## Background
Hotels and stations keep guests' luggage in bins, on racks all round a small room. They want the bins stored and fetched without staff, in view of the guests. We make handling robots and sell them through dealers who install and program them. The dealers ask for a six-axis robot arm with a fork for these bins.

## Goals
- Carry 45 kg at 2,230 mm reach, measured from the upright axis to the wrist centre.
- Serve racks on the full circle. The bins' middles stand 2.1 m from the robot's axis and their pocket roofs 0.5 to 2.2 m above the floor. Each bin is drawn out level by 500 mm before the robot turns.
- Make a half turn with a full bin in at most 2.5 s.
- Return to a slot within 0.5 mm.
- Report that a bin is seated.
- Works cost of at most €24,000, without control cabinet, at 1,000 robots a year.

## Constraints
- Bin: 400 mm deep with a steel front. Two pockets, 35 wide and 45 high, run through it 120 mm apart. The full bin's centre of mass lies 260 mm above the pocket roofs.
- Tool flange to ISO 9409-1-100-6-M8.
- Footprint within a 1,600 mm circle on flat concrete, without pit or duct. Two stage lamps, 144 mm square, stand inside it.
- The buildings' goods lifts take 1,000 kg at a time.
- Indoors, 5 to 40 °C, IP54.
- Separate cabinet on three-phase 400 V, joined by one motor lead and one data lead.
- ISO 10218-1. The load stays up without power, and end stops hold a runaway of the three main axes at full load and speed.
- We have machining, gear cutting, sheet-metal, welding and paint shops. Suppliers offer castings, forgings, extrusions, mouldings, heat treatment, electronics and catalogue drives.

## Design

## 1. What a full bin asks of each axis
On the fork the load's centre lies 427.5 mm ahead of the flange and 180 mm off its axis. The flange is 170 mm ahead of the wrist centre. The lever to A5 is √(597.5² + 180²) = 624 mm, so the bin alone asks 45 × 9.81 × 0.624 = 275 Nm. The needs below are estimates for standing still in the worst pose, with the arm's own weight.

| Axis | Need, Nm | Motor × ratio, Nm | Reducer rated, Nm | Axis rated / peak, Nm |
|---|---|---|---|---|
| A1 | speeding up only | 17 × 148 = 2,516 | 3,100 | 2,000 / 4,500 |
| A2 | 2,530 | 17 × 221 = 3,757 | 3,700 | 3,000 / 6,000 |
| A3 | 1,109 | 17 × 161 = 2,737 | 1,225 | 1,225 / 2,400 |
| A4 | 297 | 4.8 × 103 = 494 | 360 | 330 / 660 |
| A5 | 302 | 4.8 × 106 = 509 | 245 | 245 / 610 |
| A6 | 75 | 4.8 × 77 = 370 | 200 | 130 / 260 |

Two motor sizes, three of each, serve all six axes. That keeps the cost down.

## 2. A pedestal that brings the top row within reach
The link arm is 850 mm long. The forearm is 1,020 mm with a 145 mm offset, or 1,030 mm straight across. Together they span 1,880 mm from the shoulder, which stands 350 mm out: 2,230 mm in all.

With the base on the floor the shoulder would be 465 mm up, and the wrist's place at the top row would lie 2,151 mm away. A 560 mm pedestal raises the shoulder to 1,025 mm and brings that distance down to 1,705 mm. With a bin drawn out, A3 folds to about 149° of its 158°.

The floor plate is a separate piece. Robot and pedestal weigh about 671 + 227 = 898 kg; with the 247 kg plate they would overload the lift. The plate is 1,450 mm across, because the outer lamp reaches 723 mm from the centre.

## 3. Cables up the middle, and more than one turn
An outside cable loop would sweep the lamps and connectors. Instead the harness hangs in a loop inside the drum and rises through the hollow A1 reducer. The loop's underside stays about 54 mm above the floor, so no pit is needed. A1 turns ±185°, which twists the 725 mm on the axis by 185 / 0.725 = 255° a metre. The stiffest cable bears 290°.

A fixed stop would take a piece out of the circle. So the column's lug pushes a slider along a track in the base, and the slider meets the track's end 1.5° past the software limit.

## 4. One link arm, on one side
A forked link would need a second bearing and a second cheek at both joints. The cycloidal reducers of A1 to A3 have their own main bearings for the tilting moment, so one hollow arm is enough. With the tool turned fully sideways the bin lies 0.77 m from the A2 carrier's face: 45 × 9.81 × 0.77 = 340 Nm from the bin alone. The reducer's catalogue limit for tilting must still be set against this and the arm's own weight.

Twelve M16 screws hold the arm at the shoulder. At 74 kN each and friction of 0.12 they carry 12 × 74,000 × 0.12 × 0.082 = 8,700 Nm, against the 6,000 Nm peak. The arm is ductile iron for stiffness. The forearm is A356 aluminium, because A3 has only a tenth of its rating to spare.

## 5. Wrist motors behind the elbow
Each wrist motor weighs 5 kg. Three of them at the wrist would add about 15 × 9.81 × 1.24 = 182 Nm to A3, which would then need 1,291 Nm of its 1,225. They sit behind the elbow and drive three concentric tubes through belts. The tubes float on splines, so the aluminium forearm can grow and the wrist plugs in as a unit.

## 6. The wrist and its overloaded axis
A4 to A6 have cycloidal units on crossed rollers; a ball bearing supports the far side of A5. A6 is driven round the A5 joint by mitre gears and three spur gears. Each of these four meshes has 0.04 module of backlash. Together that is 0.0137 rad, or 1.0 arcmin after the 47:1 reducer.

The wrist's cheeks are about 130 mm across and take no A5 unit larger than 133 mm. That keeps the wrist slim, but a full bin overloads this reducer. A5 needs a unit rated for at least 302 Nm, about the size of A4's 156 mm one, in wider cheeks; the extra weight comes out of the estimated 116 Nm that A3 has to spare, so A3's load must be checked again with the new wrist's weight.

## 7. A fork that hooks the bin
Two aluminium tines, 25.4 wide and 31.75 high, enter the pockets. A 6.35 mm lip at each tip hooks behind the bin, with 3 mm of play. Each tine carries 22.5 × 9.81 × 0.233 = 51 Nm at its front screw. The counterbored hole there leaves a section modulus of about 2,070 mm³, which gives 25 MPa. Two inductive sensors stand 2 to 5 mm from the steel front, within their 8 mm range.

## 8. Stops and brakes
In a runaway, rubber buffers would give back much of the energy and throw the arm the other way. Each stop of A1 to A3 is a pair of aluminium cups that fold at about 72 kN and are then replaced. Polyurethane caps take light touches. The brakes hold 20 × 221 = 4,420 Nm at A2 and 5 × 106 = 530 Nm at A5.

## 9. Making 1,000 a year
- **Sand castings, machined:** base, column, link arm and wrist neck in ductile iron; forearm, swing housing, belt case and connector box in A356. The number pays for patterns, not for dies of this size. Cast walls lean by 1° or more, and machined faces get about 3 mm of stock.
- **Cut plate:** floor plate, pedestal, panels and brackets in steel; motor plate, side cover and elbow deck in aluminium. The pedestal's top is faced after welding.
- **Turned:** wrist housing, end cap, tool flange and adapter, crush cups, guides, and the large pulleys, whose teeth are then milled.
- **Gears and splined shafts:** hobbed; gears are case-hardened and their bores ground. The connecting tubes are sawn and broached.
- **Milled from sawn stock:** the fork's stem, yoke and tines, and the stop slider.
- **Vacuum-formed ABS:** elbow cover, which needs only a simple tool.
- **Bought:** motors, reducers, bevel gears, bearings, belts, connectors and sensors.

## 10. Assembly and service
1. Weld and paint the pedestal.
2. Join column, A1 reducer and base; bolt them to the pedestal and fit the A1 motor.
3. Fit the A2 drive, then the link arm.
4. On a bench, fit the A3 drive to the forearm. Build the wrist, plug on its tubes and slide it in.
5. Build motors, belts and pulleys on the motor plate and put them into the belt case.
6. Bolt the forearm to the link arm through its upper opening.
7. Fit fork, harness, board and covers; fill with oil and set the zeros.

Belt tension is measured through a covered window. A hand hole in the drum gives access to the cable loop.

## 11. Check
- **45 kg:** missed as a continuous rating. A5 needs 302 Nm of 245, below its 610 peak, and the reducer's life is about halved. Bins of 35 kg ask 302 − 10 × 9.81 × 0.624 = 241 Nm, within the rating only by estimate; fork and wrist must be weighed to confirm it.
- **2,230 mm reach:** met, 350 + 850 + 1,030 = 2,230 mm.
- **Rows and full circle:** met by geometry. The farthest slot takes 1,705 of 1,880 mm, the tightest fold 149° of 158°, and ±185° covers the 360°.
- **Half turn:** about 180/128 + 0.4 = 1.8 s, with an estimated 770 kg m² at full stretch; to be tested. A level bin would rock on the tines, sideways from 9.81 × 73 / 260 = 2.8 m/s² and outward from 9.81 × 200 / 260 = 7.5 m/s². Drawn out, it is 1.6 m from the axis. There even a turn in 2.5 s asks 1.6 × 2.23 / (2.5 − 1.41) = 3.3 m/s² sideways, and 128° a second pulls outward with 1.6 × 2.23² = 8.0 m/s². Programs must lean the bin against both pulls, with A6 and A5; this too is to be tested.
- **0.5 mm return:** to be tested.
- **Bin seated:** missed. The sensors' range reaches a few millimetres past the lips' play, so they may also see a bin that is not yet hooked and could slide off. A plunger switch near each tine's tip must report instead, pressed by the pocket's roof only once the bin has dropped behind the lip; its lead needs room along the tine.
- **Pockets, flange:** met. At the lip a tine is 25.4 mm wide and 38.1 high, in a pocket of 35 by 45; the flange has six M8 threads on a 100 mm circle.
- **Footprint and lamps:** met, 1,450 of 1,600 mm.
- **Lift:** not shown. The estimated 898 kg leaves 102 of the 1,000 kg for pallet and truck; the whole load must be weighed before release.
- **IP54 and temperature:** to be tested.
- **400 V, two leads:** met, with 400 V motors, one power plug and one data plug.
- **ISO 10218-1:** missed at the stops, otherwise to be tested. The brakes hold 1.7 times the load or more. The stops should take 2,040, 1,130 and 680 J against 1,930, 1,110 and 670 J, which is a thin margin. A motor that still pushes uses it up: while A1's cups fold by 28 mm, 205 mm off the axis, its peak torque adds 4,500 × 0.028 / 0.205 = 615 J. The cups of all three axes must be longer, sized for the heavier wrist and for motors that still push, and proven in a crash test; A1's track and the lugs of A2 and A3 must make room. As drawn, the robot still has the short cups, the inductive bin sensors and the small A5 unit; all three must change before release.
- **€24,000:** not costed; a priced parts list with shop hours must settle it before release. Sand castings, two motor sizes and the single link arm serve it.

One more weak spot is the sensor cable round the wrist. Far out in the wrist's travel it bends to about 13 mm radius, where 32 is usual, and at A5 +119° it can be caught. This stays open: the cable's loop and guides must be redrawn to keep 32 mm and stay clear of the joint over the whole travel. Until then programs must avoid those poses.

design.py (build123d, millimetres) builds the pieces and their assembly, and ends with product, the parts list, where each made piece names the folder of its shop programs. Its other words: bodies: what moves as one, the first standing still; joins: how the copies of a body hold; joints: a tree, each at 0 in the pose drawn; stops: copies that meet at the end of a range; couples: gears, screws, belts and cables; order: each copy with the way it comes from, and how far; show: about six seconds of the product at work; stands: false if it is held, hung or bolted down; mounted: what a wall, door or bench holds; yearly: how many are made in a year; spec: the ratings, loads, sizes and flows of such a product; drives: what moves each axis; tools: tool points with their payload; harnesses: wires and cables with their ends, holds and runs, cut to length; tolerances: datums, sizes and fits that matter, by piece. Part 1 of 5:

FILE: design.py
"""Six-axis luggage robot, 45 kg at 2230 mm reach, on a pedestal, with a bin fork."""
import math
from bisect import bisect
from collections import defaultdict, namedtuple
from functools import cache
from itertools import accumulate

from build123d import *

X, Y, Z, O = Vector(1, 0, 0), Vector(0, 1, 0), Vector(0, 0, 1), Vector()
ON_FLOOR = (Align.CENTER, Align.CENTER, Align.MIN)

# ---------------------------------------------------------------- axes
STAND_H = 560
A2_OUT, A2_UP = 350, 465
LINK_L, ELBOW_OFFSET, FOREARM_L, FLANGE_OUT = 850, 145, 1020, 170
BASE_HEADING = -8
POSE = {"A1": -82, "A2": -59, "A3": 146.5, "A4": -10, "A5": -87, "A6": 0}
LIMITS = {"A1": (-185, 185), "A2": (-135, 35), "A3": (-120, 158), "A4": (-350, 350), "A5": (-119, 119), "A6": (-350, 350)}
SPEEDS = {"A1": 128, "A2": 102, "A3": 128, "A4": 260, "A5": 245, "A6": 322}
PAYLOAD, LOAD_UP = 45, 180
# Each stop of A1 to A3 is a pair of aluminium cups with polyurethane caps. The caps take a touch at teaching speed; in a runaway the cups fold at 72 kN over 0.63 of their wall,
# and are then renewed. They take 2040, 1130 and 680 J, against 1930, 1110 and 670 J at full reach, load and speed, with the rotors and the fall.
OVERRUN = 1.5  # the stops act this many degrees past the software limits
BUFFER, BUFFER_SCREWS, BUFFER_L, A1_STROKE = (48, 25), 25, {"A1": 50, "A2": 30, "A3": 20}, 30  # a pair's seat, pitch and length over its caps
CUP_D, CUP_BORE, CUP_FLOOR, CAP_T, CAP_PLUG = 22, 16, 3, 2, 3
A2_STOPS, A2_STOP_R, A2_STOP_Y = (186.5, 220), 167, (-110, -133)  # bearings of the buffers' faces on the column, their inner radius and outer sides
A3_LUG, A3_STOP_R, A3_STOP_Y = (15, 47), 114, (-74, -99)  # bearings of the forearm's lug, inner radius and sides of the link arm's buffers
MASTERING = {"A1": -90, "A2": -30, "A3": 30, "A4": 0, "A5": 0, "A6": 0}  # where each gauge's feeler finds its notch
Gauge = namedtuple("Gauge", "m reach cap_d cap_h")
ARM_GAUGE, WRIST_GAUGE, FEELER, NOTCH_D, NOTCH_L, NOTCH_V = Gauge(8, 48, 22, 19), Gauge(6, 8, 10, 8), 1, 6, 8, 1.5

# ---------------------------------------------------------------- shop sizes
STOCK = 3  # left on cast faces that are machined
DRAFT = math.tan(math.radians(1.5))
PRESS, BEARING_FIT, HUB_PLAY = 0.02, 0.01, 0.03  # a bearing ring that turns under its load is pressed or bonded; a standing outer ring slides
Key = namedtuple("Key", "w h length sunk")
KEY, WHEEL_KEY, SHIM_T = Key(4, 4, 10, 2.5), Key(8, 7, 12, 4), 2  # square-ended keys DIN 6885 B, fitted without side play; shims are picked in steps of 0.05
KEY_PLAY, SPIGOT_PLAY, SPLINE_PLAY, DOWEL_POSITION = 0.04, 0.1, 0.03, 0.03
BACKLASH = 0.04  # of a mesh, in modules; each gear gives half
CORD, SQUEEZE = 2, 0.2  # O-rings
CLINCH = {4: (5.4, 7.9, 2), 5: (6.4, 8.7, 2), 6: (8.7, 11, 4)}  # self-clinching nuts: hole, body, height
PITCH = {3: 0.5, 4: 0.7, 5: 0.8, 6: 1, 8: 1.25, 10: 1.5, 12: 1.75, 16: 2, 20: 2.5}
TAP_DRILL = {3: 2.5, 4: 3.3, 5: 4.2, 6: 5, 8: 6.8, 10: 8.5, 12: 10.2, 16: 14, 20: 17.5}
CLEARANCE = {3: 3.4, 4: 4.5, 5: 5.5, 6: 6.6, 8: 9, 10: 11, 12: 13.5, 16: 18, 20: 22}
CAP_HEAD = {3: (5.5, 2.5), 4: (7, 3), 5: (8.5, 4), 6: (10, 5), 8: (13, 6), 10: (16, 8), 12: (18, 10), 16: (24, 14)}  # ISO 4762: head, key
HEX_HEAD = {16: (24, 10), 20: (30, 12.5)}  # ISO 4017: flats, height
BEARINGS = {"6901": (12, 24, 6), "6001": (12, 28, 8), "6201": (12, 32, 10), "6805": (25, 37, 7), "6905": (25, 42, 9), "61809": (45, 58, 7), "61814": (70, 90, 10)}
NEEDLES, CIRCLIPS = (12, 16, 10), {12: (11.5, 1, 15), 25: (23.9, 1.2, 28.5)}  # HK1210; DIN 471: groove, thickness, outside
SEATS, SLIDING, BONDED = ({size: d + fit for size, (_, d, _) in BEARINGS.items()} for fit in (-BEARING_FIT, BEARING_FIT, HUB_PLAY))

# ---------------------------------------------------------------- bought drive units
Main = namedtuple("Main", "length flange_d flange_from flange_to body_d case_pcd case_m case_count carrier_d carrier_pcd carrier_m fan sun_d bore")
RV1 = Main(130, 328, 100, 122, 272, 300, 10, 20, 224, 184, 12, (-27, -9, 9, 27), 92, 64)
RV2 = Main(108, 292, 64, 88, 250, 270, 10, 20, 208, 164, 16, (-36, -12, 12, 36), 36, 0)  # each bolt circle holds 8700 N m at the least preload and friction
RV3 = Main(76, 216, 46, 62, 184, 200, 8, 16, 152, 120, 10, (-40, -20, 0, 20, 40), 36, 0)
Compact = namedtuple("Compact", "length d case_from case_to case_pcd case_m case_count carrier_d carrier_pcd carrier_count sink discs bore body_d body_from body_to race")  # d, case_from, case_to: its flange
CY4 = Compact(68, 156, 56, 72, 144, 6, 12, 100, 84, 12, 10, 28, 27, 130, 14, 67, 120)
CY5 = Compact(56, 133, 18, 34, 123, 5, 16, 98, 84, 12, 10, 24, 24, 114, 14, 54, 106)  # the largest size that the cheek of the swing housing takes
CY6 = Compact(48, 108, 12, 42, 98, 4, 12, 88, 74, 8, 8, 14, 12, 108, 12, 42, 88)
CY_TAPPED_PCD, CY_HUB, CY4_PILOT = 77, 14, 124
Motor = namedtuple("Motor", "side length flange spigot pilot pcd m shaft shaft_l key plug stator rotor stack coil")  # coil: how far the winding stands out of the stack
BIG = Motor(130, 180, 12, 110, 6, 145, 8, 22, 50, 6, 26, 118, 76, 88, 7)  # ten poles and a coil on each tooth, as short servos have
SMALL = Motor(100, 150, 8, 80, 3, 115, 8, 19, 55, 6, 20, 84, 47, 48, 11)
SOCKET_UP, SOCKET_OUT, WINDING_AT, BRAKE_L = 17, 20, 17, 27.5
ROTOR_RIM, ROTOR_WEB = 10, 20  # the main motor's rotor is a drum on a web, which keeps its inertia low
MOTOR_SEAL = (BIG.shaft, 35, 7)  # in the flange of each main motor, which closes an oil room
SUN_SEAT, SUN_FLOOR = 26, 16  # the motor's shaft ends so far inside a main reducer, on the floor of its input gear

# ---------------------------------------------------------------- pedestal
# The drum is the lower storey of the robot's base and houses the A1 cable loop. The robot is built, tested and shipped on it, and parts from the site at the foot ring.
FLOOR_D, FLOOR_T, ANCHOR_PCD, STAND_BOLTS = 1450, 19.05, 1260, 12
RING_D, RING_BORE, RING_T, RING_PCD = 900, 680, 25.4, 830
DRUM_D, DRUM_T = 730, 9.53
TOP_D, TOP_T, TOP_RAW, TOP_BORE = 750, 30, 31.75, 260  # faced after welding
DRUM_H = STAND_H - TOP_T - RING_T - FLOOR_T
DROP_X, PORT = -261, (50, 104)  # the harness goes down from the connector box through this port
HANGER, LOOP_X, LOOP_CLAMP_Z, LOOP_LOW = (90, 310, 12.7), -290, -318, -488  # from the drum's top: the clamp on the loop's standing leg, and its lowest point
HATCH_AT, HATCH_SPAN, HATCH_Z, HATCH_LAP, HATCH_T = 55, 32, (130, 330), 4, 3.04  # hand hole: bearing, width and the cover's lap in degrees
FLOOR_PAD, FLOOR_PADS = (70, 50, 4.76), [(570, -165), (570, -63)]
LAMPS = [(650, -130), (560, -12)]  # radius, bearing

# ---------------------------------------------------------------- base
BASE_WEB, BASE_WEB_T, BASE_SEAT, BASE_BORE = 410, 30, 50, 70
WELL_D, WELL_BORE, WELL_H = 376, 338, 112
FOOT_ANGLES, FOOT_DOWEL = (45, 135, 225, 315), 12
FOOT_ROWS = [(20, 174, 312, 64), (135, 177, 262, 60), (158, 178, 216, 58)]  # height, inner and outer radius, half width
FOOT_PAD_R, FOOT_PAD_W, FOOT_BOLT_R, FOOT_BOLT_GAP, FOOT_SEAT = 364, 136, 336, 80, 28
TOWER_L, TOWER_Y, TOWER_TOP, TRACK_Y, STOP_COVER_T = 330, (168, 244), 156, 205, 7.94  # the trailing stop of A1
SLIDER_L, SLIDER_H, NOSE_L, NOSE_Y, NOSE_TOP = 80, 25.4, 30, (188, 222), 196
LUG_R, LUG_TIP, LUG_W, LUG_Z = 196, 210, 33, (172, 219)  # the column's lug
DRAIN, DRAIN_Z, DRAIN_L = Vector(30, -92), 13, 80
BOX_X, BOX_W, BOX_H, BOX_DEPTH, BOX_T, BOX_LIFT = -216, 230, 226, 98, 3.04, 4
BOX_FLOOR, BOX_WALL, GASKET_T, GASKET_GAP, ENTRY_W = 11, 10, 2, 1.7, 60
BOX_SCREWS = [(y, z) for y in (-58, 58) for z in (60, 120)]
PANEL_SCREWS = [(s * 109, v) for s in (-1, 1) for v in (16, 113, 210)] + [(0, 220)]
LID_W, LID_H, LID_SCREWS = 90, 200, (66, 174)
BOARD_L, BOARD_W, BOARD_T, BOARD_Z, BOARD_STANDOFF, SCREEN_STANDOFF, SCREEN_T = 180, 80, 1.6, 171, 8, 16, 1.52
BOARD_HOLES = [(x, y) for x in (-85, 85) for y in (-35, 35)] + [(0, 35), (0, -22)]
RESOLVER_PITCH, RESOLVER_NETS, LINK_NETS = 26, ("EXC+", "EXC-", "SIN{}+", "SIN{}-", "COS{}+", "COS{}-", "TEMP{}", "GND", "SCREEN"), ("+24V", "GND", "RS485A", "RS485B")
POWER_SOCKET, DATA_SOCKET = (20, 170), (-65, 170)  # across, up
POWER_SCREWS = [(u, v) for u in (-51.5, 51.5) for v in (-16, 16)]  # heavy-duty housing size 16 B
DATA_SCREWS = [(u, v) for u in (-14, 14) for v in (-14, 14)]
BOX_CLAMP_Z, INSERT_DEPTH, SCREEN_CLAMPS, BOX_EARTH, PANEL_EARTH = 28, 44, 12, (-58, 88), (-50, 80)

# ---------------------------------------------------------------- rotating column
COLUMN_D, COLUMN_TOP, GEAR_ROOF, A1_MOTOR_Z = 330, 236, 204, 232
COLUMN_Z = BASE_SEAT + RV1.flange_to
A1_MODULE, A1_PINION, A1_WHEEL, A1_FACE, A1_GEAR_Z = 2, 22, 88, 18, 183
PINION_HUB, PINION_L, PINION_BORE = 38, 32, BIG.shaft + 0.03
A1_MOTOR_X = -A1_MODULE * (A1_PINION + A1_WHEEL) / 2
TUBE_SEAL = (72, 90, 10)
SHOULDER_D, SHOULDER_Y, A2_MOTOR_Y = 326, -84, -40
SHOULDER = Vector(A2_OUT, 0, A2_UP)
COLUMN_WALL, COLUMN_BACK, NOTCH_Z = 22, -186, 208
COLUMN_ROWS = [(222, 38, 144, -112, 112, 3), (255, 36, 190, -103, 104, 3.1), (295, 35, 262, -90, 90, 3.4), (340, 35, 335, -81, 73, 3.7),
               (420, 36, 390, -79, 52, 3.8), (490, 78, 400, -78, 30, 3.6), (550, 165, 400, -76, 15, 3.4), (600, 275, 400, -72, 8, 3)]  # z, x0, x1, y0, y1, fullness
COLUMN_WINDOWS = [(112, 312), (135, 425)]  # x, z of the core holes
COLUMN_CLAMP = Vector(41, 0, 375)
BRACKET_T, HOSE_PLATE_T, BRACKET_Y = 7.94, 6.35, -168
BRACKET_SCREWS = [(-45, 220), (25, 220)]  # y, z
HOSE_PLATE_SCREWS = [(-160, 380), (-160, 450)]  # x, z
HOSE_RINGS = [(-72, 548, 0), (-258, 412, 90), (-178, 306, 0)]  # x, z, tilt
HOSE_PLATE_CLAMP = (-55, 318)
CLAMP_UP, CLAMP_SCREWS, CLAMP_FOOT = 34, 62, 8
CLAMP_BORES = {"Trunk clamp": 35, "Hose clamp": 26}  # bores
GUIDE_D, GUIDE_BORE, GUIDE_UP = 84, 56, 50

# ---------------------------------------------------------------- link arm
LINK_WALL = 16
LINK_ROWS = [(10, -294, -116, -112, 120, 30), (90, -298, -112, -86, 152, 38), (170, -300, -114, -62, 160, 44), (270, -303, -121, -60, 143, 48), (400, -304, -126, -68, 122, 48),
             (550, -292, -120, -84, 104, 42), (660, -272, -111, -96, 94, 34), (770, -246, -98, -100, 96, 24), (850, -230, -92, -100, 100, 18)]  # x, y0, y1, z0, z1, facet
BELL_Y, LINK_HUB_T, LINK_PILOT = -88, 20, 4
A2_OUTPUT_Y = SHOULDER_Y - RV2.flange_to
ELBOW_D, ELBOW_Y, LINK_ELBOW_Y = 220, -56, -86
A3_OUTPUT_Y = ELBOW_Y - RV3.flange_to
LOWER_MOUTH_D, LOWER_MOUTH_END, UPPER_MOUTH_D = 230, 30, 176
LOWER_SLOPE = [(-170, -176), (40, -312)]  # x, y
UPPER_SLOPE = [(720, -282), (980, -142)]
LINK_CLAMP, LINK_EARTH = Vector(-12, -220, 0), Vector(15, -193, 52)
MOUTH_CLAMP, MOUTH_LEAN, MOUTH_T, MOUTH_FOOT = Vector(812, -195, 5), 50, 6.35, (838, 882)  # the harness is held where it leaves the upper mouth
LINK_BOLTS = [(x, -295, z) for x in (235, 285) for z in (-10, 88)]  # screws in the spare holes for a dress pack
LINK_BEAD, BEAD_PROFILE = Vector(645, -266, 0), [(0, -46), (9, -44), (13, -34), (14, 0), (13, 34), (9, 44), (0, 46)]  # a cast rib across the outer face, below the upper mouth

# ---------------------------------------------------------------- forearm
ARM_WALL, ARM_BACK, ARM_FRONT, A3_MOTOR_Y, MOTOR_BAY, SHAFT_WAY_D = 11, -58, 790, -18, 68, 52
ARM_ROWS = [(ARM_BACK - 5, 58, 192, 47, 3.6), (0, -20, 190, 48, 3.4), (70, -62, 188, 54, 3), (150, -52, 187, 70, 2.7), (250, -32, 187, 79, 2.5), (400, -4, 194, 80, 2.4),
            (550, 24, 206, 80, 2.3), (700, 52, 218, 79, 2.1), (760, 66, 223, 78, 2), (ARM_FRONT + 9, 67, 223, 78, 2)]  # x, z0, z1, half width, fullness
BELT_PITCH, BELT_W, BELT_LAND, BELT_BACK = 5, 12, 0.57, 1.2  # HTD 5M
MOTOR_TEETH, SHAFT_TEETH, PULLEY_W, PULLEY_RIM = 22, 36, 14, 1.5
GROOVE_R, GROOVE_DEPTH, GROOVE_FLARE, GROOVE_TIP = 1.6, 2.16, 7, 0.48  # the HTD 5M groove: floor radius, depth, lean of a flank, tip radius
BELTS = {"A4": (134, 31, -78), "A5": (120, 7, -94), "A6": (80, 31, -110)}  # teeth, bearing of the motor, front of the pulleys
CASE_FRONT, CASE_FLOOR, CASE_BACK, CASE_PCD, CASE_LEAN, MOTOR_PLATE_T, MOTOR_SLIDE = -68, -76, -127, 76, 1.3, 12.7, 2
CASE_OUTLINE = [(-28.5, -145, 30), (190, -145, 20), (190, -78, 30), (28, 192, 36), (-46, 192, 36), (-46, 112, 20), (-28.5, 88, 20)]  # y, z, radius
CASE_ROOM = [(-14, -131, 20), (176, -131, 14), (176, -78, 20), (20.5, 181, 26), (-36, 181, 30), (-36, 118, 12), (-23, 90, 12), (-14, 10, 30)]
CASE_SCREWS = [(-30.5, 177.5), (61, 125), (142, -10), (160, -138), (10, -138), (-21, -15)]
CASE_PILOT, CASE_PILOT_L, CASE_DOWELS, CASE_DOWEL, CASE_DOWEL_SUNK = 62, 3, [(49, 144), (-21, -100)], (5, 20), 12  # a spigot and two dowels put both pulley bearings on the A4 line
WINDOW_AT, WINDOW_L, WINDOW_T = 175, 80, 1.9  # along the case's sloping wall; the belts' tension is measured through it
Spline = namedtuple("Spline", "module teeth length rear front")  # rear and front: the stubs' tips, ahead of A3 and behind the wrist centre
SPLINES = {"A4": Spline(0.8, 41, 14, -18, 244), "A5": Spline(0.8, 29, 18, 14, 276), "A6": Spline(0.5, 21, 22, 50, 312)}  # the inner one engages first
SPLINE_NECK, SPLINE_FLOAT, UNDERCUT = 12, 0.5, 5
TUBES = {"A4": (38.1, 3.4), "A5": (28.575, 3.2), "A6": (15.875, 3.2)}  # connecting shafts: outside, wall
GUIDE_SEAT, GUIDE_X, GUIDE_GAP = 56, (-54, -40, -16), 0.4  # the bush round the outer tube: its rear face, shoulder and mouth, and its gap a side
TUBE_RING_AT, TUBE_RING_L, TUBE_RING_GAP = 6, 10, 0.2  # the rings on both ends of the inner tubes
DECK_Z, DECK_T, DECK_BOSSES = 194, 7.94, (-30, 80, 175)
COVER_H, COVER_T, COVER_STANDOFF = 66, 2, 65
COVER_OUTLINE = [(-120, -100, 22), (205, -100, 22), (205, 92, 26), (75, 122, 120), (-120, 80, 26)]  # x, y, radius
COVER_POSTS = [(-88, -68), (172, -68), (172, 62), (-88, 52)]
COVER_NOTCHES = (-2, 34)
DECK_CLAMP, MODULE_AT = (246, -42), (20, 12)
TIE_BRIDGE, ARM_CLIP = (10, 78), Vector(520, 0, 200)
BAND_X, BAND_W, BAND_GAP, CLIP_BORE, CLIP_SCREWS = 803, 8, 15, 9, 22
CLIP_UP = {"Cable clip": 12, "Tall clip": 30}  # the tall one carries the cable over the gauge of A6

# ---------------------------------------------------------------- wrist, from the wrist centre
WRIST_BACK, WRIST_D, WRIST_PCD, WRIST_SCREWS, WRIST_SCREW_X = ARM_FRONT - FOREARM_L, CY4.d, CY4.case_pcd, CY4.case_count, -202
NECK_BACK, NECK_D, HEAD_D, HEAD_W, HEAD_ROOM, HEAD_FLOOR, HEAD_HOLE, HEAD_PILOT = -158, 74, 108, 76, 87, -20, 68, 2
NECK_BORE, NECK_PILOT, KEEPER_PCD, MITRE_ROOM = 50, 58, 37, 44
FORK_D, FORK_Y, FORK_GAP, CROTCH, NOSE_END = 130, 84, 80, 57, 124
FORK_ROWS = [(0, 62, 80, 5), (40, 59, 80, 4), (80, 59, 73, 2.6), (108, 61, 63, 2.1), (NOSE_END + STOCK + 1, 61, 61, 2)]  # x, half height, half width, fullness
SPUR_MODULE, SPUR_TEETH, RELAY_TEETH, SPUR_FACE, SPUR_Y, SPUR_HUB = 1.25, 28, 40, 10, 66, 20  # the A6 train in the far cheek
CROSS_X = SPUR_MODULE * (SPUR_TEETH + RELAY_TEETH)
TRAIN_FLOOR, TRUNNION_PILOT, TRUNNION_PCD, GEAR_BEARING_Y, COLLAR_D, RELAY_PIN_D = 52, 74, 90, (25, 44), 15.875, 10
SIDE_COVER_T, END_CAP_T, END_CAP_ROOM, END_CAP_SEAT = 12.7, 32, 24, 27.5
SIDE_COVER_SCREWS = [(-59.5, 0), (-15, 57.5), (-15, -57.5), (54, 41.5), (54, -41.5), (111, 0)]  # x, z
Bevel = namedtuple("Bevel", "module teeth mate face front back hub bore key", defaults=[KEY])
A5_PINION, A5_WHEEL, MITRE = Bevel(2, 23, 31, 9, 25, 45, 34, 24), Bevel(2, 31, 23, 9, 19, 33, 38, 24, WHEEL_KEY), Bevel(1.5, 20, 20, 6, 11.5, 23, 20, 12)
A5_STUB_BORE, A5_NOSE = 14.2, 14
NECK_FLAT, NECK_PAD, NECK_PAD_X, NECK_PAD_SCREWS = 30, (24, 40, 10), -74, 26  # the buffers of A5
A4_GAUGE_R, A5_GAUGE_R, HOLDER_Z, HOLDER_T = 59, 76, -66, 6.35
FLANGE_D, FLANGE_T, FLANGE_PCD, FLANGE_PILOT, FLANGE_DOWEL = 125, 12, 100, 63, 8  # ISO 9409-1-100-6-M8

# ---------------------------------------------------------------- fork, from the flange face
ADAPTER_D, ADAPTER_T, ADAPTER_TURN = 136, 20, 150
STEM_END, STEM_W, STEM_TOP, STEM_LOW, STEM_STEP = 200, 64, 20, -32, -8
STEM_SCREWS = [(y, z) for y in (-15, 15) for z in (-15, 8)]
YOKE_X, YOKE_W, YOKE_LOW, YOKE_ARCH = (90, 215), 152, -82, 22
YOKE_SCREWS = [(x, y) for x in (115, 180) for y in (-18, 18)]
TINE_X, TINE_W, TINE_H, TINE_GAP, TINE_SCREWS = (62, 640), 25.4, 31.75, 120, (105, 150, 195)
TINE_ROW, TINE_ROW_D, TINE_BOLTS = range(225, 501, 25), 5, [(173, -8), (173, -24)]  # cross holes on the neutral axis; x and z of the screws in the outer side
LIP_L, LIP_H = 15, 6.35  # the lips hook behind the bin's two pockets
CORNER, CORNER_T, CORNER_X, YOKE_BOLTS, TINE_BLOCK = (28, 44, 10), 3.04, 130, [(168, -44), (168, -70)], (24, 24, 7.94)
LOAD_CENTRE = ((YOKE_X[1] + TINE_X[1]) / 2, 0, LOAD_UP)  # over the middle of the free tines
SENSOR, SENSOR_AT, SENSOR_SCREWS = (50, 30, 20), (195, 58), 22  # the face stands 2 behind the screw heads that a bin meets


# ================================================================ features
Drilling = namedtuple("Drilling", "at way d depth m thread sink reamed point", defaults=(0, 0, None, False, 140))  # way points out of the work; sink: diameter, height above at
Seat = namedtuple("Seat", "at way d rise inner lead", defaults=(0, 0))  # a round recess from its floor up; inner leaves a spigot
Pocket = namedtuple("Pocket", "plane outline rise")
Flat = namedtuple("Flat", "at way")  # all that stands above it is faced off
Keyseat = namedtuple("Keyseat", "at way key")  # the middle of its floor; it runs along z, and its round ends lie beyond the key


def polar(radius, angle):
    return radius * math.cos(math.radians(angle)), radius * math.sin(math.radians(angle))


def facing(at, way, across=None):
    return Plane(Vector(at), x_dir=across or (Y if abs(way.X) > 0.999 else (X - way * way.X).normalized()), z_dir=way)


def spot(at, way, across=None):
    return facing(at, way, across).location


def spaced(count, half_step=True):
    return [360 / count * (k + half_step / 2) for k in range(count)]


def bolt_circle(at, way, pcd, angles):
    return [facing(at, way).from_local_coords(polar(pcd / 2, a)) for a in angles]


def tapped(points, way, m, length, sink=None):
    return [Drilling(Vector(p), way, TAP_DRILL[m], length + 3 * PITCH[m], m, length, sink) for p in points]


def tapped_through(points, way, m, wall, sink=None):
    return tapped(points, way, m, wall + 2.5 * PITCH[m], sink)


def clear(points, way, m, wall, sink=0):
    """Clearance holes; the points lie where the heads bear, and sink is the height of a counterbore."""
    wide = HEX_HEAD[m][0] + 16 if m == 20 else math.ceil(CAP_HEAD[m][0] + (1 if m < 8 else 2))
    return [Drilling(Vector(p), way, CLEARANCE[m], wall + 1, sink=(wide, sink) if sink else None) for p in points]


def heads(holes, lift=0):
    return [spot(h.at + h.way * lift, h.way) for h in holes]


def turned(profile, at=O, way=Z):
    """A solid of revolution from (radius, height) points."""
    outline = Face(Wire.make_polygon([(r, 0, z) for r, z in profile]))
    return Solid.revolve(outline, 360, Axis.Z).transform_shape(facing(at, way).reverse_transform)


def sleeve(d, bore, z0, z1, at=O, way=Z):
    return turned([(bore / 2, z0), (d / 2, z0), (d / 2, z1), (bore / 2, z1)], at, way)


def block(x0, x1, y0, y1, z0, z1):
    return Solid.make_box(x1 - x0, y1 - y0, z1 - z0, Plane((x0, y0, z0)))


def outline(corners, inset=0):
    """A closed line through corners (u, v, radius), given anticlockwise, moved inward by inset."""
    points, arcs = [Vector(c[0], c[1]) for c in corners], []
    for k, p in enumerate(points):
        a, b = (p - points[k - 1]).normalized(), (points[(k + 1) % len(points)] - p).normalized()
        turn = math.atan2(a.cross(b).Z, a.dot(b))
        inward = Z.cross(a + b).normalized()
        p = p + inward * (inset / math.cos(turn / 2))
        r = corners[k][2] and max(corners[k][2] - math.copysign(1, turn) * inset, 0.5)
        leg = r * math.tan(abs(turn) / 2)
        arcs.append((p - a * leg, p + inward * math.copysign(r / math.cos(turn / 2) - r, turn), p + b * leg, r))
    edges = []
    for k, (start, middle, end, r) in enumerate(arcs):
        edges += [Edge.make_three_point_arc(start, middle, end)] if r else []
        edges.append(Edge.make_line(end, arcs[(k + 1) % len(arcs)][0]))
    return Wire(edges)


def oblong(u0, u1, v0, v1, r):
    return [(u0, v0, r), (u1, v0, r), (u1, v1, r), (u0, v1, r)]


def teardrop(r0, r1, span):
    """The line round two circles, at the origin and at x = span."""
    angle = math.degrees(math.acos((r0 - r1) / span))
    a, b = Vector(polar(r0, angle)), Vector(polar(r1, angle)) + X * span
    c, d = Vector(a.X, -a.Y), Vector(b.X, -b.Y)
    return Wire([Edge.make_three_point_arc(a, (-r0, 0), c), Edge.make_line(c, d), Edge.make_three_point_arc(d, (span + r1, 0), b), Edge.make_line(b, a)])


def keyseat_line(key):
    r = (key.w - PRESS) / 2
    return Pos(-key.length / 2, 0) * teardrop(r, r, key.length)


def prism(plane, line, height):
    return Solid.extrude(Face(line).transform_shape(plane.reverse_transform), plane.z_dir * height)


def tapered(plane, corners, levels):
    """A drafted body through (height, inset) levels."""
    return Solid.make_loft([plane.offset(h) * outline(corners, inset) for h, inset in levels], ruled=True)


def between_drafts(u0, u1, v0, v1, parting=Plane.XY):
    """A box whose sides lean in from the parting."""
    return tapered(parting, oblong(u0, u1, v0, v1, 0), [(-250, 250 * DRAFT), (0, 0), (250, 250 * DRAFT)])


def cutter(cut):
    """What a machined feature takes away."""
    if isinstance(cut, Pocket):
        return prism(*cut)
    if isinstance(cut, Flat):
        return sleeve(1000, 0, 0, 40, cut.at, cut.way)
    if isinstance(cut, Keyseat):
        return prism(facing(cut.at, cut.way, Z), keyseat_line(cut.key), cut.key.h + 1)
    r = cut.d / 2
    if isinstance(cut, Seat):
        if cut.inner:
            inside = [(cut.inner / 2 - cut.lead, cut.rise), (cut.inner / 2, cut.rise - cut.lead)] if cut.lead else [(cut.inner / 2, cut.rise)]
            return turned([(cut.inner / 2, 0), (r, 0), (r, cut.rise), *inside], cut.at, cut.way)
        mouth = [(r, cut.rise - cut.lead), (r + cut.lead, cut.rise)] if cut.lead else [(r, cut.rise)]
        return turned([(0, 0), (r, 0), *mouth, (0, cut.rise)], cut.at, cut.way)
    wall = [(r, -cut.thread), (cut.m / 2, -cut.thread), (cut.m / 2, 0)] if cut.m else [(r, 0)]
    top = [(cut.sink[0] / 2, 0), (cut.sink[0] / 2, cut.sink[1]), (0, cut.sink[1])] if cut.sink else [(0, 0)]
    return turned([(0, -cut.depth - r / math.tan(math.radians(cut.point / 2))), (r, -cut.depth), *wall, *top], cut.at, cut.way)


def machine(cuts):
    """Cuts faces and seats one by one, then all holes, from the part being built."""
    for cut in cuts:
        if not isinstance(cut, Drilling):
            add(cutter(cut), mode=Mode.SUBTRACT)
    if holes := [cutter(c) for c in cuts if isinstance(c, Drilling)]:
        add(holes, mode=Mode.SUBTRACT)


def oval(u0, u1, v0, v1, n):
    """A section from u0 to u1, widest at v = 0, from where both halves have draft. n: 2 an ellipse, 5 nearly square."""
    middle, half, edges = (u0 + u1) / 2, (u1 - u0) / 2, []
    for high in (v1, v0):
        lean = DRAFT * abs(high)
        turns = [k * math.pi / 400 for k in range(401)]
        rise = [math.sin(t) ** (2 / n) if 0 < k < 400 else 0 for k, t in enumerate(turns)]
        fine = [Vector(middle + (half - lean * r) * math.copysign(abs(math.cos(t)) ** (2 / n), math.cos(t)), high * r) for t, r in zip(turns, rise)]
        run = [0, *accumulate((b - a).length for a, b in zip(fine, fine[1:]))]
        stops = [(bisect(run, s := run[-1] * k / 12) - 1, s) for k in range(1, 12)]
        points = [fine[0], *(fine[i] + (fine[i + 1] - fine[i]) * ((s - run[i]) / (run[i + 1] - run[i])) for i, s in stops), fine[-1]]
        ways = [Vector(-lean, way * high).normalized() * (run[-1] / 12) for way in (1, -1)]
        edges.append(Edge.make_spline(points, ways, parameters=list(range(13)), scale=False))
    return Wire(edges)


def lofted(rows, section, plane, count=18, ruled=False):
    """A smooth body through rows (height over the plane, then the section's sizes), eased so that it never overshoots them."""
    rates = [[(v - u) / (b[0] - a[0]) for u, v in zip(a, b)] for a, b in zip(rows, rows[1:])]
    slopes = [rates[0], *([2 * p * q / (p + q) if p * q > 0 else 0 for p, q in zip(a, b)] for a, b in zip(rates, rates[1:])), rates[-1]]
    wires = []
    for i in range(count):
        s = rows[0][0] + (rows[-1][0] - rows[0][0]) * i / (count - 1)
        k = min(bisect([r[0] for r in rows], s), len(rows) - 1) - 1
        h = rows[k + 1][0] - rows[k][0]
        t = (s - rows[k][0]) / h
        row = [(1 + 2 * t) * (1 - t) ** 2 * a + t * (1 - t) ** 2 * h * p + t * t * (3 - 2 * t) * b + t * t * (t - 1) * h * q for a, b, p, q in zip(rows[k], rows[k + 1], slopes[k], slopes[k + 1])]
        wires.append(plane.offset(s) * section(*row[1:]))
    return Solid.make_loft(wires, ruled)


def bent_flange(start, end, height, t):
    """A flange folded up at radius 1.5 t from a sheet that lies on z = 0 to t; start to end is its outer foot line, anticlockwise."""
    start, end, r = Vector(start), Vector(end), 1.5 * t
    along = (end - start).normalized()
    section = [(0, 0, r + t), (r + 2 * t, 0, 0), (r + 2 * t, t, 0), (t, t, r), (t, height, 0), (0, height, 0)]
    return prism(Plane(start, x_dir=Z.cross(along), z_dir=along), outline(section), (end - start).length)


def flank(module, teeth):
    """(radius, half angle of the tooth) from root to tip of a 20 degree involute."""
    pitch = module * teeth / 2
    base = pitch * math.cos(math.radians(20))
    roll = lambda r: math.tan(a := math.acos(min(base / r, 1))) - a
    half = (math.pi - BACKLASH) * module / (4 * pitch) + roll(pitch)
    return [(r := pitch + module * h, half - roll(r)) for h in (-1.25, -0.65, -0.2, 0.4, 1)]


def gear_line(module, teeth):
    side, edges = flank(module, teeth), []
    for a in spaced(teeth, False):
        up, down = ([Vector(polar(r, a + s * math.degrees(h))) for r, h in side] for s in (-1, 1))
        following = Vector(polar(side[0][0], a + 360 / teeth - math.degrees(side[0][1])))
        edges += [Edge.make_line(*up[:2]), Edge.make_three_point_arc(up[1], up[3], up[4]), Edge.make_line(up[4], down[4]),
                  Edge.make_three_point_arc(down[4], down[3], down[1]), Edge.make_line(down[1], down[0]), Edge.make_line(down[0], following)]
    return Wire(edges)


def spline_radii(spline):
    """Of the neck that the hob runs out in, and of the tips."""
    pitch = spline.module * spline.teeth / 2
    return round(pitch - 1.25 * spline.module - 0.1, 1), pitch + spline.module


def splined_end(spline, r, tip):
    """A shaft's outline, from its radius r over neck and teeth to the lead-in at z = tip."""
    (neck, crest), start = spline_radii(spline), tip - spline.length
    return [(r, start - SPLINE_NECK), (neck, start - SPLINE_NECK), (neck, start), (crest, start), (crest, tip - 2), (neck, tip)]


def spline_spaces(spline, z):
    return sleeve(2 * spline_radii(spline)[1] + 2, 0, z, z + spline.length) - prism(Plane.XY.offset(z), gear_line(spline.module, spline.teeth), spline.length)


def spline_hole(spline):
    """The corners of the broached hole."""
    side = [(r, half + SPLINE_PLAY / (2 * r)) for r, half in flank(spline.module, spline.teeth)]
    (r0, half0), (r1, half1) = side[-2:]
    side[-1] = (r1 + (r1 - r0) / 3, half1 + (half1 - half0) / 3)  # the flank runs on, to clear the tips
    return [polar(r, a + s * math.degrees(half)) for a in spaced(spline.teeth, False) for s in (-1, 1) for r, half in side[::-s]]


def keyseat(d, z, key=KEY):
    return Keyseat(Vector(d / 2 - key.sunk, 0, z), X, key)


def hub_keyway(bore, z0, z1, key=KEY):
    return block(0, bore / 2 + key.h - key.sunk + 0.3, -key.w / 2, key.w / 2, z0, z1)


def carrier_angles(rv):
    return [group + a for group in spaced(3, False) for a in rv.fan]


def pitch_radius(teeth):
    return teeth * BELT_PITCH / (2 * math.pi)


def belt_span(teeth, first, second):
    free = (teeth - (first + second) / 2) * BELT_PITCH
    return (free + math.sqrt(free ** 2 - 8 * (pitch_radius(first) - pitch_radius(second)) ** 2)) / 4


def oil_hole(at, way, depth, thread=11, sunk=8):
    return [Drilling(Vector(at), way, TAP_DRILL[10], depth, 10, thread, (16, sunk))]


def gauge_hole(at, way, gauge=ARM_GAUGE):
    return [Drilling(Vector(at), way, TAP_DRILL[gauge.m], gauge.reach + 4.5 * (gauge is WRIST_GAUGE) + 1, gauge.m, 11)]


def notch_hole(hole, axis, angle, shift=O, gauge=ARM_GAUGE):
    """The seat of the notch pin, which lies under the gauge when the gauge's link stands at that angle to the pin's."""
    turn = Pos(shift) * Location(O, axis, angle)
    top = (turn * Pos(hole[0].at - hole[0].way * (gauge.reach + FEELER + 0.5))).position
    way = Vector([round(v, 9) for v in (turn * Pos(hole[0].way)).position - turn.position])
    return [Drilling(top, way, NOTCH_D, NOTCH_L + 1, reamed=True, point=118)]


BUFFER_HOLES = clear([(s * BUFFER_SCREWS / 2, 0, CUP_FLOOR) for s in (-1, 1)], Z, 5, CUP_FLOOR)
CUP_HOLE = clear([O], -Z, 5, CUP_FLOOR)
CUP_PROFILES = {axis: [(0, 0), (CUP_D / 2 - 0.5, 0), (CUP_D / 2, 0.5), (CUP_D / 2, length - CAP_T - 1), (CUP_D / 2 - 1, length - CAP_T), (CUP_BORE / 2 + 0.3, length - CAP_T),
                       (CUP_BORE / 2, length - CAP_T - 0.3), (CUP_BORE / 2, CUP_FLOOR), (0, CUP_FLOOR)] for axis, length in BUFFER_L.items()}  # the rim's chamfer starts the fold


def buffer_threads(seats):
    return [h for seat in seats for h in tapped([seat.from_local_coords((b.at.X, 0)) for b in BUFFER_HOLES], seat.z_dir, 5, 11)]


def on_ray(angle, radius, aside):
    """A point along a ray, and beside it toward rising angles."""
    return tuple(Vector(radius, aside).rotate(Axis.Z, angle))[:2]


def buffer_seat(axis, centre, angle, side, radius, y, radial=True):
    """Where a buffer stands whose face lies on a ray about y; side is that of its lug, 1 toward rising angles."""
    return facing(centre + about_y(radius, angle) + about_y(side * BUFFER_L[axis], angle + 90) + Y * y, about_y(-side, angle + 90), about_y(1, angle) if radial else Y)


def ray_plane(centre, angle, y, way=-Y):
    return facing(centre + Y * y, way, about_y(1, angle))


def sealed_seat(face, way, d, depth):
    """The bore for a spigot, with a step at its mouth for the O-ring that the flange shuts in."""
    return [Seat(face - way * depth, way, d, depth), Seat(face - way * (1.35 * CORD), way, d + 2 * CORD * (1 - SQUEEZE) - SPIGOT_PLAY, 1.35 * CORD, lead=0.5)]


def clinched(points, way, m):
    return [Drilling(Vector(p), way, CLINCH[m][0], BOX_T + 1) for p in points]


def keeper_holes(at, way, angles):
    """For screws whose washers overlap a bearing's outer ring."""
    return tapped(bolt_circle(at, way, KEEPER_PCD, angles), way, 4, 11)


def about_y(radius, angle):
    return Vector(polar(radius, angle)).rotate(Axis.X, 90)


# ================================================================ pedestal
def shell_sector(inner, t, span, z0, z1):
    return Solid.revolve(Face(Wire.make_polygon([(inner, 0, z0), (inner + t, 0, z0), (inner + t, 0, z1), (inner, 0, z1)])), span, Axis.Z).rotate(Axis.Z, HATCH_AT - span / 2)


HATCH_EDGE = 25
HATCH_HOLES = [h for a in (HATCH_AT + s * (HATCH_SPAN + HATCH_LAP) / 2 for s in (-1, 1)) for h in clear([(*polar(DRUM_D / 2 + HATCH_T, a), z) for z in HATCH_Z], Vector(polar(1, a)), 6, HATCH_T)]
DRUM_CUTS = [c for h in HATCH_HOLES for c in tapped_through([h.at - h.way * HATCH_T], h.way, 6, DRUM_T)]
ANCHOR_HOLES = clear(bolt_circle(Z * FLOOR_T, Z, ANCHOR_PCD, spaced(STAND_BOLTS)), Z, 16, FLOOR_T)
FLOOR_CUTS = ANCHOR_HOLES + tapped_through(bolt_circle(Z * FLOOR_T, Z, RING_PCD, spaced(STAND_BOLTS)), Z, 16, FLOOR_T)
RING_CUTS = clear(bolt_circle(Z * 12, Z, RING_PCD, spaced(STAND_BOLTS)), Z, 16, 12, RING_T - 12)
FOOT_BOLTS = [Vector(FOOT_BOLT_R, s * FOOT_BOLT_GAP / 2).rotate(Axis.Z, a) for a in FOOT_ANGLES for s in (-1, 1)]
FOOT_DOWELS = bolt_circle(O, Z, 2 * FOOT_BOLT_R, FOOT_ANGLES[::2])
TOP_CUTS = tapped_through([p + Z * TOP_T for p in FOOT_BOLTS], Z, 20, TOP_T) + [Drilling(p + Z * TOP_T, Z, FOOT_DOWEL, 16, reamed=True) for p in FOOT_DOWELS]


def make_floor_plate():
    with BuildPart() as part:
        Cylinder(FLOOR_D / 2, FLOOR_T, align=ON_FLOOR)
        machine(FLOOR_CUTS)
    return part.part


def make_foot_ring():
    with BuildPart() as part:
        with BuildSketch():
            Circle(RING_D / 2)
            Circle(RING_BORE / 2, mode=Mode.SUBTRACT)
        extrude(amount=RING_T)
        machine(RING_CUTS)
    return part.part


def make_drum():
    with BuildPart() as part:
        with BuildSketch():
            Circle(DRUM_D / 2)
            Circle(DRUM_D / 2 - DRUM_T, mode=Mode.SUBTRACT)
        extrude(amount=DRUM_H)
        add(shell_sector(DRUM_D / 2 - 2 * DRUM_T, 3 * DRUM_T, HATCH_SPAN, *HATCH_Z), mode=Mode.SUBTRACT)
        machine(DRUM_CUTS)
    return part.part


def make_hatch_cover():
    with BuildPart() as part:
        add(shell_sector(DRUM_D / 2, HATCH_T, HATCH_SPAN + 2 * HATCH_LAP, HATCH_Z[0] - HATCH_EDGE, HATCH_Z[1] + HATCH_EDGE))
        machine(HATCH_HOLES)
    return part.part


def flat_plate(corners, t, cuts=(), window=None):
    with BuildPart() as part:
        add(prism(Plane.XY, outline(corners), t))
        if window:
            add(prism(Plane.XY, outline(window), t), mode=Mode.SUBTRACT)
        machine(cuts)
    return part.part


def centred(length, width, r):
    return oblong(-length / 2, length / 2, -width / 2, width / 2, r)


def make_floor_pad():
    return flat_plate(centred(*FLOOR_PAD[:2], 3), FLOOR_PAD[2])


HANGER_HOLES = tapped_through([(s * CLAMP_SCREWS / 2, LOOP_CLAMP_Z + TOP_T, HANGER[2]) for s in (-1, 1)], Z, 6, HANGER[2])


def make_loop_hanger():
    w, length, t = HANGER
    return flat_plate([(-w / 2, -length, 8), (w / 2, -length, 8), (w / 2, 0, 0), (-w / 2, 0, 0)], t, HANGER_HOLES)


def top_blank():
    with BuildPart() as part:
        with BuildSketch():
            Circle(TOP_D / 2)
            Circle(TOP_BORE / 2, mode=Mode.SUBTRACT)
            with Locations((DROP_X, 0)):
                RectangleRounded(*PORT, 20, mode=Mode.SUBTRACT)
        extrude(amount=TOP_RAW)
    return part.part


def make_top_plate():
    with BuildPart() as part:
        add(top_blank())
        machine([Flat(Z * TOP_T, Z), *TOP_CUTS])
    return part.part


# ================================================================ base
BASE_BOLT_HOLES = clear([p + Z * FOOT_SEAT for p in FOOT_BOLTS], Z, 20, FOOT_SEAT, 5)
A1_CARRIER_HOLES = clear(bolt_circle(Z * 18, -Z, RV1.carrier_pcd, carrier_angles(RV1)), -Z, 12, BASE_SEAT - 18 + 8, 18 + STOCK)
BOX_HOLES = tapped([(BOX_X, -u, v + BOX_LIFT) for u, v in (*BOX_SCREWS, BOX_EARTH)], -X, 6, 12)

# A1 turns more than once round, so its lug drives a slider along until the slider's buffer meets the end of the track.
LUG_LEAN = LIMITS["A1"][1] + OVERRUN - 180
SLIDER_TRAVEL = round(on_ray(LUG_LEAN, LUG_TIP, LUG_W / 2)[1] + NOSE_L / 2, 2)
TRACK_L, TRACK_W, TRACK_Z = SLIDER_L + 2 * (SLIDER_TRAVEL + BUFFER_L["A1"]), BUFFER[0] + 0.3, TOWER_TOP - SLIDER_H - 0.2
TRACK_RELIEFS = [Seat(Vector(u * (TRACK_L / 2 - 3), TRACK_Y + v * (TRACK_W / 2 - 3), TRACK_Z), Z, 14, TOWER_TOP - TRACK_Z) for u in (-1, 1) for v in (-1, 1)]
STOP_COVER_HOLES = clear([(x, TRACK_Y + s * 31, STOP_COVER_T) for x in (-130, -75, -45, -15, 15, 45, 75, 130) for s in (-1, 1)], Z, 6, STOP_COVER_T)
SLIDER_BUFFERS = [facing((s * SLIDER_L / 2, TRACK_Y, TRACK_Z + SLIDER_H / 2), X * s) for s in (1, -1)]
SLIDER_CUTS = [*[Pocket(Plane.XY.offset(TRACK_Z + SLIDER_H), outline(oblong(*sides, 9)), NOSE_TOP - TRACK_Z - SLIDER_H)
                 for sides in ((NOSE_L / 2, 50, 170, 240), (-50, -NOSE_L / 2, 170, 240), (-26, 26, NOSE_Y[1], NOSE_Y[1] + 22), (-26, 26, NOSE_Y[0] - 22, NOSE_Y[0]))], *buffer_threads(SLIDER_BUFFERS)]
COLUMN_GAUGE = gauge_hole((0, -LUG_R, LUG_Z[0] + ARM_GAUGE.reach), Z)
BASE_NOTCH = notch_hole(COLUMN_GAUGE, Z, MASTERING["A1"])
BASE_OIL = oil_hole(DRAIN + Vector(0, -DRAIN_L, DRAIN_Z), -Y, DRAIN_L + 2, sunk=BASE_WEB / 2 + DRAIN.Y - DRAIN_L + 2)  # the oil of A1 drains through its carrier and the base
BASE_CUTS = [Flat(O, -Z), Seat(Z * (BASE_SEAT + 8), -Z, BASE_BORE, BASE_SEAT + 8, lead=2), *A1_CARRIER_HOLES,
             Seat(Z * (BASE_SEAT + 4), Z, RV1.carrier_d + 36, 6), Seat(Z * BASE_SEAT, Z, RV1.carrier_d, 4, lead=1), *BASE_BOLT_HOLES,
             Pocket(facing(X * BOX_X, -X), outline(oblong(-90, 90, -182, 12, 10)), 8), *BOX_HOLES, *[Drilling(p, -Z, FOOT_DOWEL, 17, reamed=True) for p in FOOT_DOWELS],
             Pocket(Plane.XY.offset(TOWER_TOP), outline(oblong(-TOWER_L / 2 - 3, TOWER_L / 2 + 3, TOWER_Y[0] - 5, TOWER_Y[1] + 10, 9)), STOCK),
             Pocket(Plane((0, TRACK_Y, TRACK_Z)), outline(centred(TRACK_L, TRACK_W, 9)), TOWER_TOP - TRACK_Z), *TRACK_RELIEFS, *tapped([(h.at.X, h.at.Y, TOWER_TOP) for h in STOP_COVER_HOLES], Z, 6, 16),
             *BASE_NOTCH, *BASE_OIL, Drilling(DRAIN + Z * (BASE_SEAT - CORD * (1 - SQUEEZE)), Z, 6, BASE_SEAT - DRAIN_Z - 2, sink=(12.5, 2))]

@cache
def base_casting():
    foot = Solid.make_loft([Plane.XY.offset(z) * outline(oblong(r0, r1, -w, w, 14)) for z, r0, r1, w in FOOT_ROWS], ruled=True)
    pad = tapered(Plane.XY, oblong(150, FOOT_PAD_R, -FOOT_PAD_W / 2, FOOT_PAD_W / 2, 28), [(-STOCK, 0), (BASE_WEB_T + 2, 1.5)])
    hollow = tapered(Plane.XY, oblong(208, 360, -39, 39, 16), [(10, 4), (170, -1)])
    blends = [tapered(Plane.XY, oblong(166, 200, *sides, 2), [(20, 0), (WELL_H - 5, 2.5)]) for sides in ((46, 65), (-65, -46))]
    with BuildPart() as part:
        add(tapered(Plane.XY, oblong(-BASE_WEB / 2, BASE_WEB / 2, -BASE_WEB / 2, BASE_WEB / 2, 60), [(-STOCK, 0), (BASE_WEB_T, 1.5)]))
        add(turned([(WELL_BORE / 2 - 12, 20), (WELL_D / 2 + 12, 20), (WELL_D / 2 + 3, BASE_WEB_T + 8), (WELL_D / 2, WELL_H - 4), (WELL_D / 2 - 4, WELL_H),
                    (WELL_BORE / 2, WELL_H), (WELL_BORE / 2 - 3, BASE_WEB_T + 8)]))  # wall round the reducer
        add(turned([(0, 20), (RV1.carrier_d / 2 + 22, 20), (RV1.carrier_d / 2 + 10, BASE_SEAT + 4 + STOCK), (0, BASE_SEAT + 4 + STOCK)]))
        add([tapered(Plane.XY, oblong(BOX_X - 6.5, -167, y - 18, y + 18, 8), [(-STOCK, 0), (138, 3)]) for y, _ in BOX_SCREWS[::2]])  # posts for the connector box
        add(tapered(Plane.XY, oblong(-LUG_R - 14, -175, -14, 14, 8), [(-STOCK, 0), (LUG_Z[0] - 3, 3.5)]))  # and for the notch of A1
        add(tapered(Plane.XY, oblong(-TOWER_L / 2, TOWER_L / 2, TOWER_Y[0] + 1, TOWER_Y[1], 12), [(-STOCK, -3), (TOWER_TOP + STOCK, 0)]))
        add([shape.rotate(Axis.Z, a) for a in FOOT_ANGLES for shape in (pad, foot - hollow, *blends)])
        add(turned([(0, -5), (BASE_BORE / 2 - 6, -5), (BASE_BORE / 2 - 3, 60), (0, 60)]), mode=Mode.SUBTRACT)
    return part.part


def tower_core():
    return tapered(Plane.XY, oblong(-94, 94, 190, 228, 12), [(-50, 2), (-STOCK, 0), (TRACK_Z - 18, 3)])


def make_base():
    with BuildPart() as part:
        add(base_casting())
        add(tower_core(), mode=Mode.SUBTRACT)
        machine(BASE_CUTS)
    return part.part


def make_stop_slider():
    with BuildPart() as part:
        add(slider_block())
        machine(SLIDER_CUTS)
    return part.part


def slider_block():
    return block(-SLIDER_L / 2, SLIDER_L / 2, TRACK_Y - BUFFER[0] / 2, TRACK_Y + BUFFER[0] / 2, TRACK_Z, NOSE_TOP)


def make_a1_crush_cup():
    return plain_turned(CUP_PROFILES["A1"], CUP_HOLE)


def make_a2_crush_cup():
    return plain_turned(CUP_PROFILES["A2"], CUP_HOLE)


def make_a3_crush_cup():
    return plain_turned(CUP_PROFILES["A3"], CUP_HOLE)


def make_stop_cover():
    slot = SLIDER_TRAVEL + NOSE_L / 2 + A1_STROKE
    return flat_plate(oblong(-TOWER_L / 2, TOWER_L / 2, TOWER_Y[0] - 0.5, TOWER_Y[1], 12), STOP_COVER_T, STOP_COVER_HOLES, oblong(-slot, slot, NOSE_Y[0] - 0.5, NOSE_Y[1] + 0.5, 2))


# The connector box lies on its back: x across, y up, z away from the base. A gasket, a split cable entry and sealant under the lid close it to IP54.
BOX_OUTLINE, BOX_LEAN = oblong(-BOX_W / 2, BOX_W / 2, 0, BOX_H, 14), 2
ENTRY_Z, LID_X = BOX_FLOOR + 6, BOX_W / 2 - 2.5
LID = facing((LID_X, BOX_H / 2, BOX_DEPTH / 2), X, Z)
LID_HOLES = clear([(u * LID_SCREWS[0] / 2, v * LID_SCREWS[1] / 2, BOX_T) for u in (-1, 1) for v in (-1, 1)], Z, 5, BOX_T)
BOX_FOOT_HOLES = clear([(u, v, BOX_FLOOR) for u, v in (*BOX_SCREWS, BOX_EARTH)], Z, 6, BOX_FLOOR)
PANEL_HOLES = clear([(u, v, BOX_T) for u, v in PANEL_SCREWS], Z, 5, BOX_T)
BOX_CUTS = [Flat(O, -Z), Flat(Z * BOX_DEPTH, Z), *BOX_FOOT_HOLES, *tapped([(u, v, BOX_DEPTH) for u, v in PANEL_SCREWS], Z, 5, 13), *tapped([(u, v + BOARD_Z, BOX_FLOOR) for u, v in BOARD_HOLES], Z, 3, 7),
            *tapped_through([(s * CLAMP_SCREWS / 2, BOX_CLAMP_Z, BOX_FLOOR) for s in (-1, 1)], Z, 6, BOX_FLOOR),
            Flat(LID.origin, X), Pocket(LID.offset(-BOX_WALL - 1), outline(centred(60, 150, 10)), BOX_WALL + 1), *tapped_through([LID.from_local_coords(h.at - Z * BOX_T) for h in LID_HOLES], X, 5, BOX_WALL + BOX_LEAN),
            Pocket(facing(Y * (BOX_WALL + BOX_LEAN + 1), -Y), outline(oblong(-ENTRY_W / 2, ENTRY_W / 2, ENTRY_Z, BOX_DEPTH + 20, 12)), BOX_WALL + 2 * BOX_LEAN + 1)]
SOCKET_NUTS = clinched([(u + a, v + b, BOX_T) for (u, v), screws in ((POWER_SOCKET, POWER_SCREWS), (DATA_SOCKET, DATA_SCREWS)) for a, b in screws], Z, 4)
PANEL_CUTS = [*SOCKET_NUTS, *PANEL_HOLES, Drilling(Vector(*PANEL_EARTH, BOX_T), Z, 6, BOX_T + 1)]
SCREEN_HOLES = clear([(u, v, SCREEN_T) for u, v in BOARD_HOLES[:4]], Z, 3, SCREEN_T)


@cache
def box_casting():
    with BuildPart() as part:
        add(tapered(Plane.XY, BOX_OUTLINE, [(-STOCK, -BOX_LEAN), (BOX_DEPTH + STOCK, 0)]))
        add(tapered(Plane.XY, BOX_OUTLINE, [(BOX_FLOOR, BOX_WALL + BOX_LEAN), (BOX_DEPTH + STOCK, BOX_WALL)]), mode=Mode.SUBTRACT)
    return part.part


def make_connector_box():
    with BuildPart() as part:
        add(box_casting())
        machine(BOX_CUTS)
    return part.part


def make_connector_panel():
    with BuildPart() as part:
        with BuildSketch():
            add(Face(outline(BOX_OUTLINE)))
            with Locations(POWER_SOCKET):
                RectangleRounded(86, 36, 2, mode=Mode.SUBTRACT)
            with Locations(DATA_SOCKET):
                Circle(11.5, mode=Mode.SUBTRACT)
        extrude(amount=BOX_T)
        machine(PANEL_CUTS)
    return part.part


def make_box_gasket():
    return flat_plate(BOX_OUTLINE, GASKET_T, PANEL_HOLES, oblong(BOX_WALL + 2 - BOX_W / 2, BOX_W / 2 - BOX_WALL - 2, BOX_WALL + 2, BOX_H - BOX_WALL - 2, 4))


def make_box_lid():
    return flat_plate(centred(LID_W, LID_H, 5), BOX_T, LID_HOLES)


def make_board_screen():
    """An earthed sheet between the resolver board and the motors' terminals."""
    return flat_plate(centred(BOARD_L, BOARD_W, 3), SCREEN_T, SCREEN_HOLES)


def make_resolver_board():
    with BuildPart() as part:
        with BuildSketch():
            Rectangle(BOARD_L, BOARD_W)
            with Locations(*BOARD_HOLES):
                Circle(1.6, mode=Mode.SUBTRACT)
        extrude(amount=BOARD_T)
    return part.part


# ================================================================ rotating column
A1_CASE_HOLES = tapped(bolt_circle(Z * COLUMN_Z, -Z, RV1.case_pcd, spaced(RV1.case_count, False)), -Z, 10, 21)
A1_MOTOR_HOLES = tapped(bolt_circle((A1_MOTOR_X, 0, A1_MOTOR_Z), Z, BIG.pcd, spaced(4)), Z, 8, 16)
A2_CASE_HOLES = tapped(bolt_circle(SHOULDER + Y * SHOULDER_Y, -Y, RV2.case_pcd, spaced(RV2.case_count, False)), -Y, 10, 19)
A2_MOTOR_HOLES = tapped(bolt_circle(SHOULDER + Y * A2_MOTOR_Y, Y, BIG.pcd, spaced(4)), Y, 8, 15)
A2_RECESS = RV2.length - RV2.flange_to + 2
BRACKET_HOLES = tapped([(COLUMN_BACK, y, z) for y, z in BRACKET_SCREWS], -X, 8, 14)
NOTCHES = [Drilling(Vector(*polar(COLUMN_D / 2, a), NOTCH_Z), Vector(polar(1, a)), 22, 7, point=118) for a in spaced(RV1.case_count, False) if abs(a - 180) > 40 and a != 270]  # drilled round
COLUMN_OIL = [*oil_hole((-40, 105, COLUMN_TOP - 1), Z, 36), *oil_hole((23, COLUMN_D / 2 - 5, A1_GEAR_Z + 8), Y, 30),  # A1 is filled to the second plug
              *[h for a in (90, -70) for h in oil_hole(SHOULDER + about_y(120, a) + Y * 14, Y, 80)]]
COLUMN_EARTH = tapped([(5, -72, COLUMN_TOP - 1)], Z, 6, 14, (16, 8))
COLUMN_BUFFERS = [buffer_seat("A2", SHOULDER, A2_STOPS[0], 1, A2_STOP_R + BUFFER[0] / 2, A2_STOP_Y[0] + BUFFER[1] / 2),
                  buffer_seat("A2", SHOULDER, A2_STOPS[1], -1, A2_STOP_R + BUFFER[1] / 2, A2_STOP_Y[1] + BUFFER[0] / 2, False)]
A2_STOP_CUTS = [Pocket(ray_plane(SHOULDER, a, SHOULDER_Y), outline(oblong(A2_STOP_R - 14, A2_STOP_R + 64, *sorted((s * BUFFER_L["A2"], -s * 12)), 9)), SHOULDER_Y - y + 1) for a, s, y in zip(A2_STOPS, (1, -1), A2_STOP_Y)]
LINK_LUGS = [a + limit + s * OVERRUN for a, limit, s in zip(A2_STOPS, LIMITS["A2"], (-1, 1))]  # bearings of their faces
LINK_GAUGE = gauge_hole(about_y(A2_STOP_R + 9, LINK_LUGS[1] + 6) + Y * (BELL_Y - ARM_GAUGE.reach), -Y)
COLUMN_NOTCH = notch_hole(LINK_GAUGE, Y, MASTERING["A2"], SHOULDER)
COLUMN_CUTS = [Flat(Z * COLUMN_Z, -Z), *sealed_seat(Z * COLUMN_Z, -Z, RV1.body_d, GEAR_ROOF - COLUMN_Z),
               Seat(Z * (GEAR_ROOF + TUBE_SEAL[2]), -Z, TUBE_SEAL[1], TUBE_SEAL[2], lead=1), *A1_CASE_HOLES,
               Seat(Vector(A1_MOTOR_X, 0, A1_MOTOR_Z), Z, 176, 16), *sealed_seat(Vector(A1_MOTOR_X, 0, A1_MOTOR_Z), Z, BIG.spigot, BIG.pilot + 1),
               Seat(Vector(A1_MOTOR_X, 0, GEAR_ROOF - 1), Z, 51, 25), *A1_MOTOR_HOLES,
               Seat(SHOULDER + Y * SHOULDER_Y, -Y, SHOULDER_D + 2, 17), *sealed_seat(SHOULDER + Y * SHOULDER_Y, -Y, RV2.body_d, A2_RECESS), *A2_CASE_HOLES,
               Seat(SHOULDER + Y * A2_MOTOR_Y, Y, 176, 6), *sealed_seat(SHOULDER + Y * A2_MOTOR_Y, Y, BIG.spigot, 23), *A2_MOTOR_HOLES,
               Flat(X * COLUMN_BACK, -X), *BRACKET_HOLES, Seat(COLUMN_CLAMP, -X, 84, 8),
               *tapped_through([COLUMN_CLAMP + Y * (s * CLAMP_SCREWS / 2) for s in (-1, 1)], -X, 6, COLUMN_WALL), *COLUMN_OIL, *NOTCHES, *COLUMN_GAUGE, *COLUMN_NOTCH,
               *A2_STOP_CUTS, *buffer_threads(COLUMN_BUFFERS), *COLUMN_EARTH]
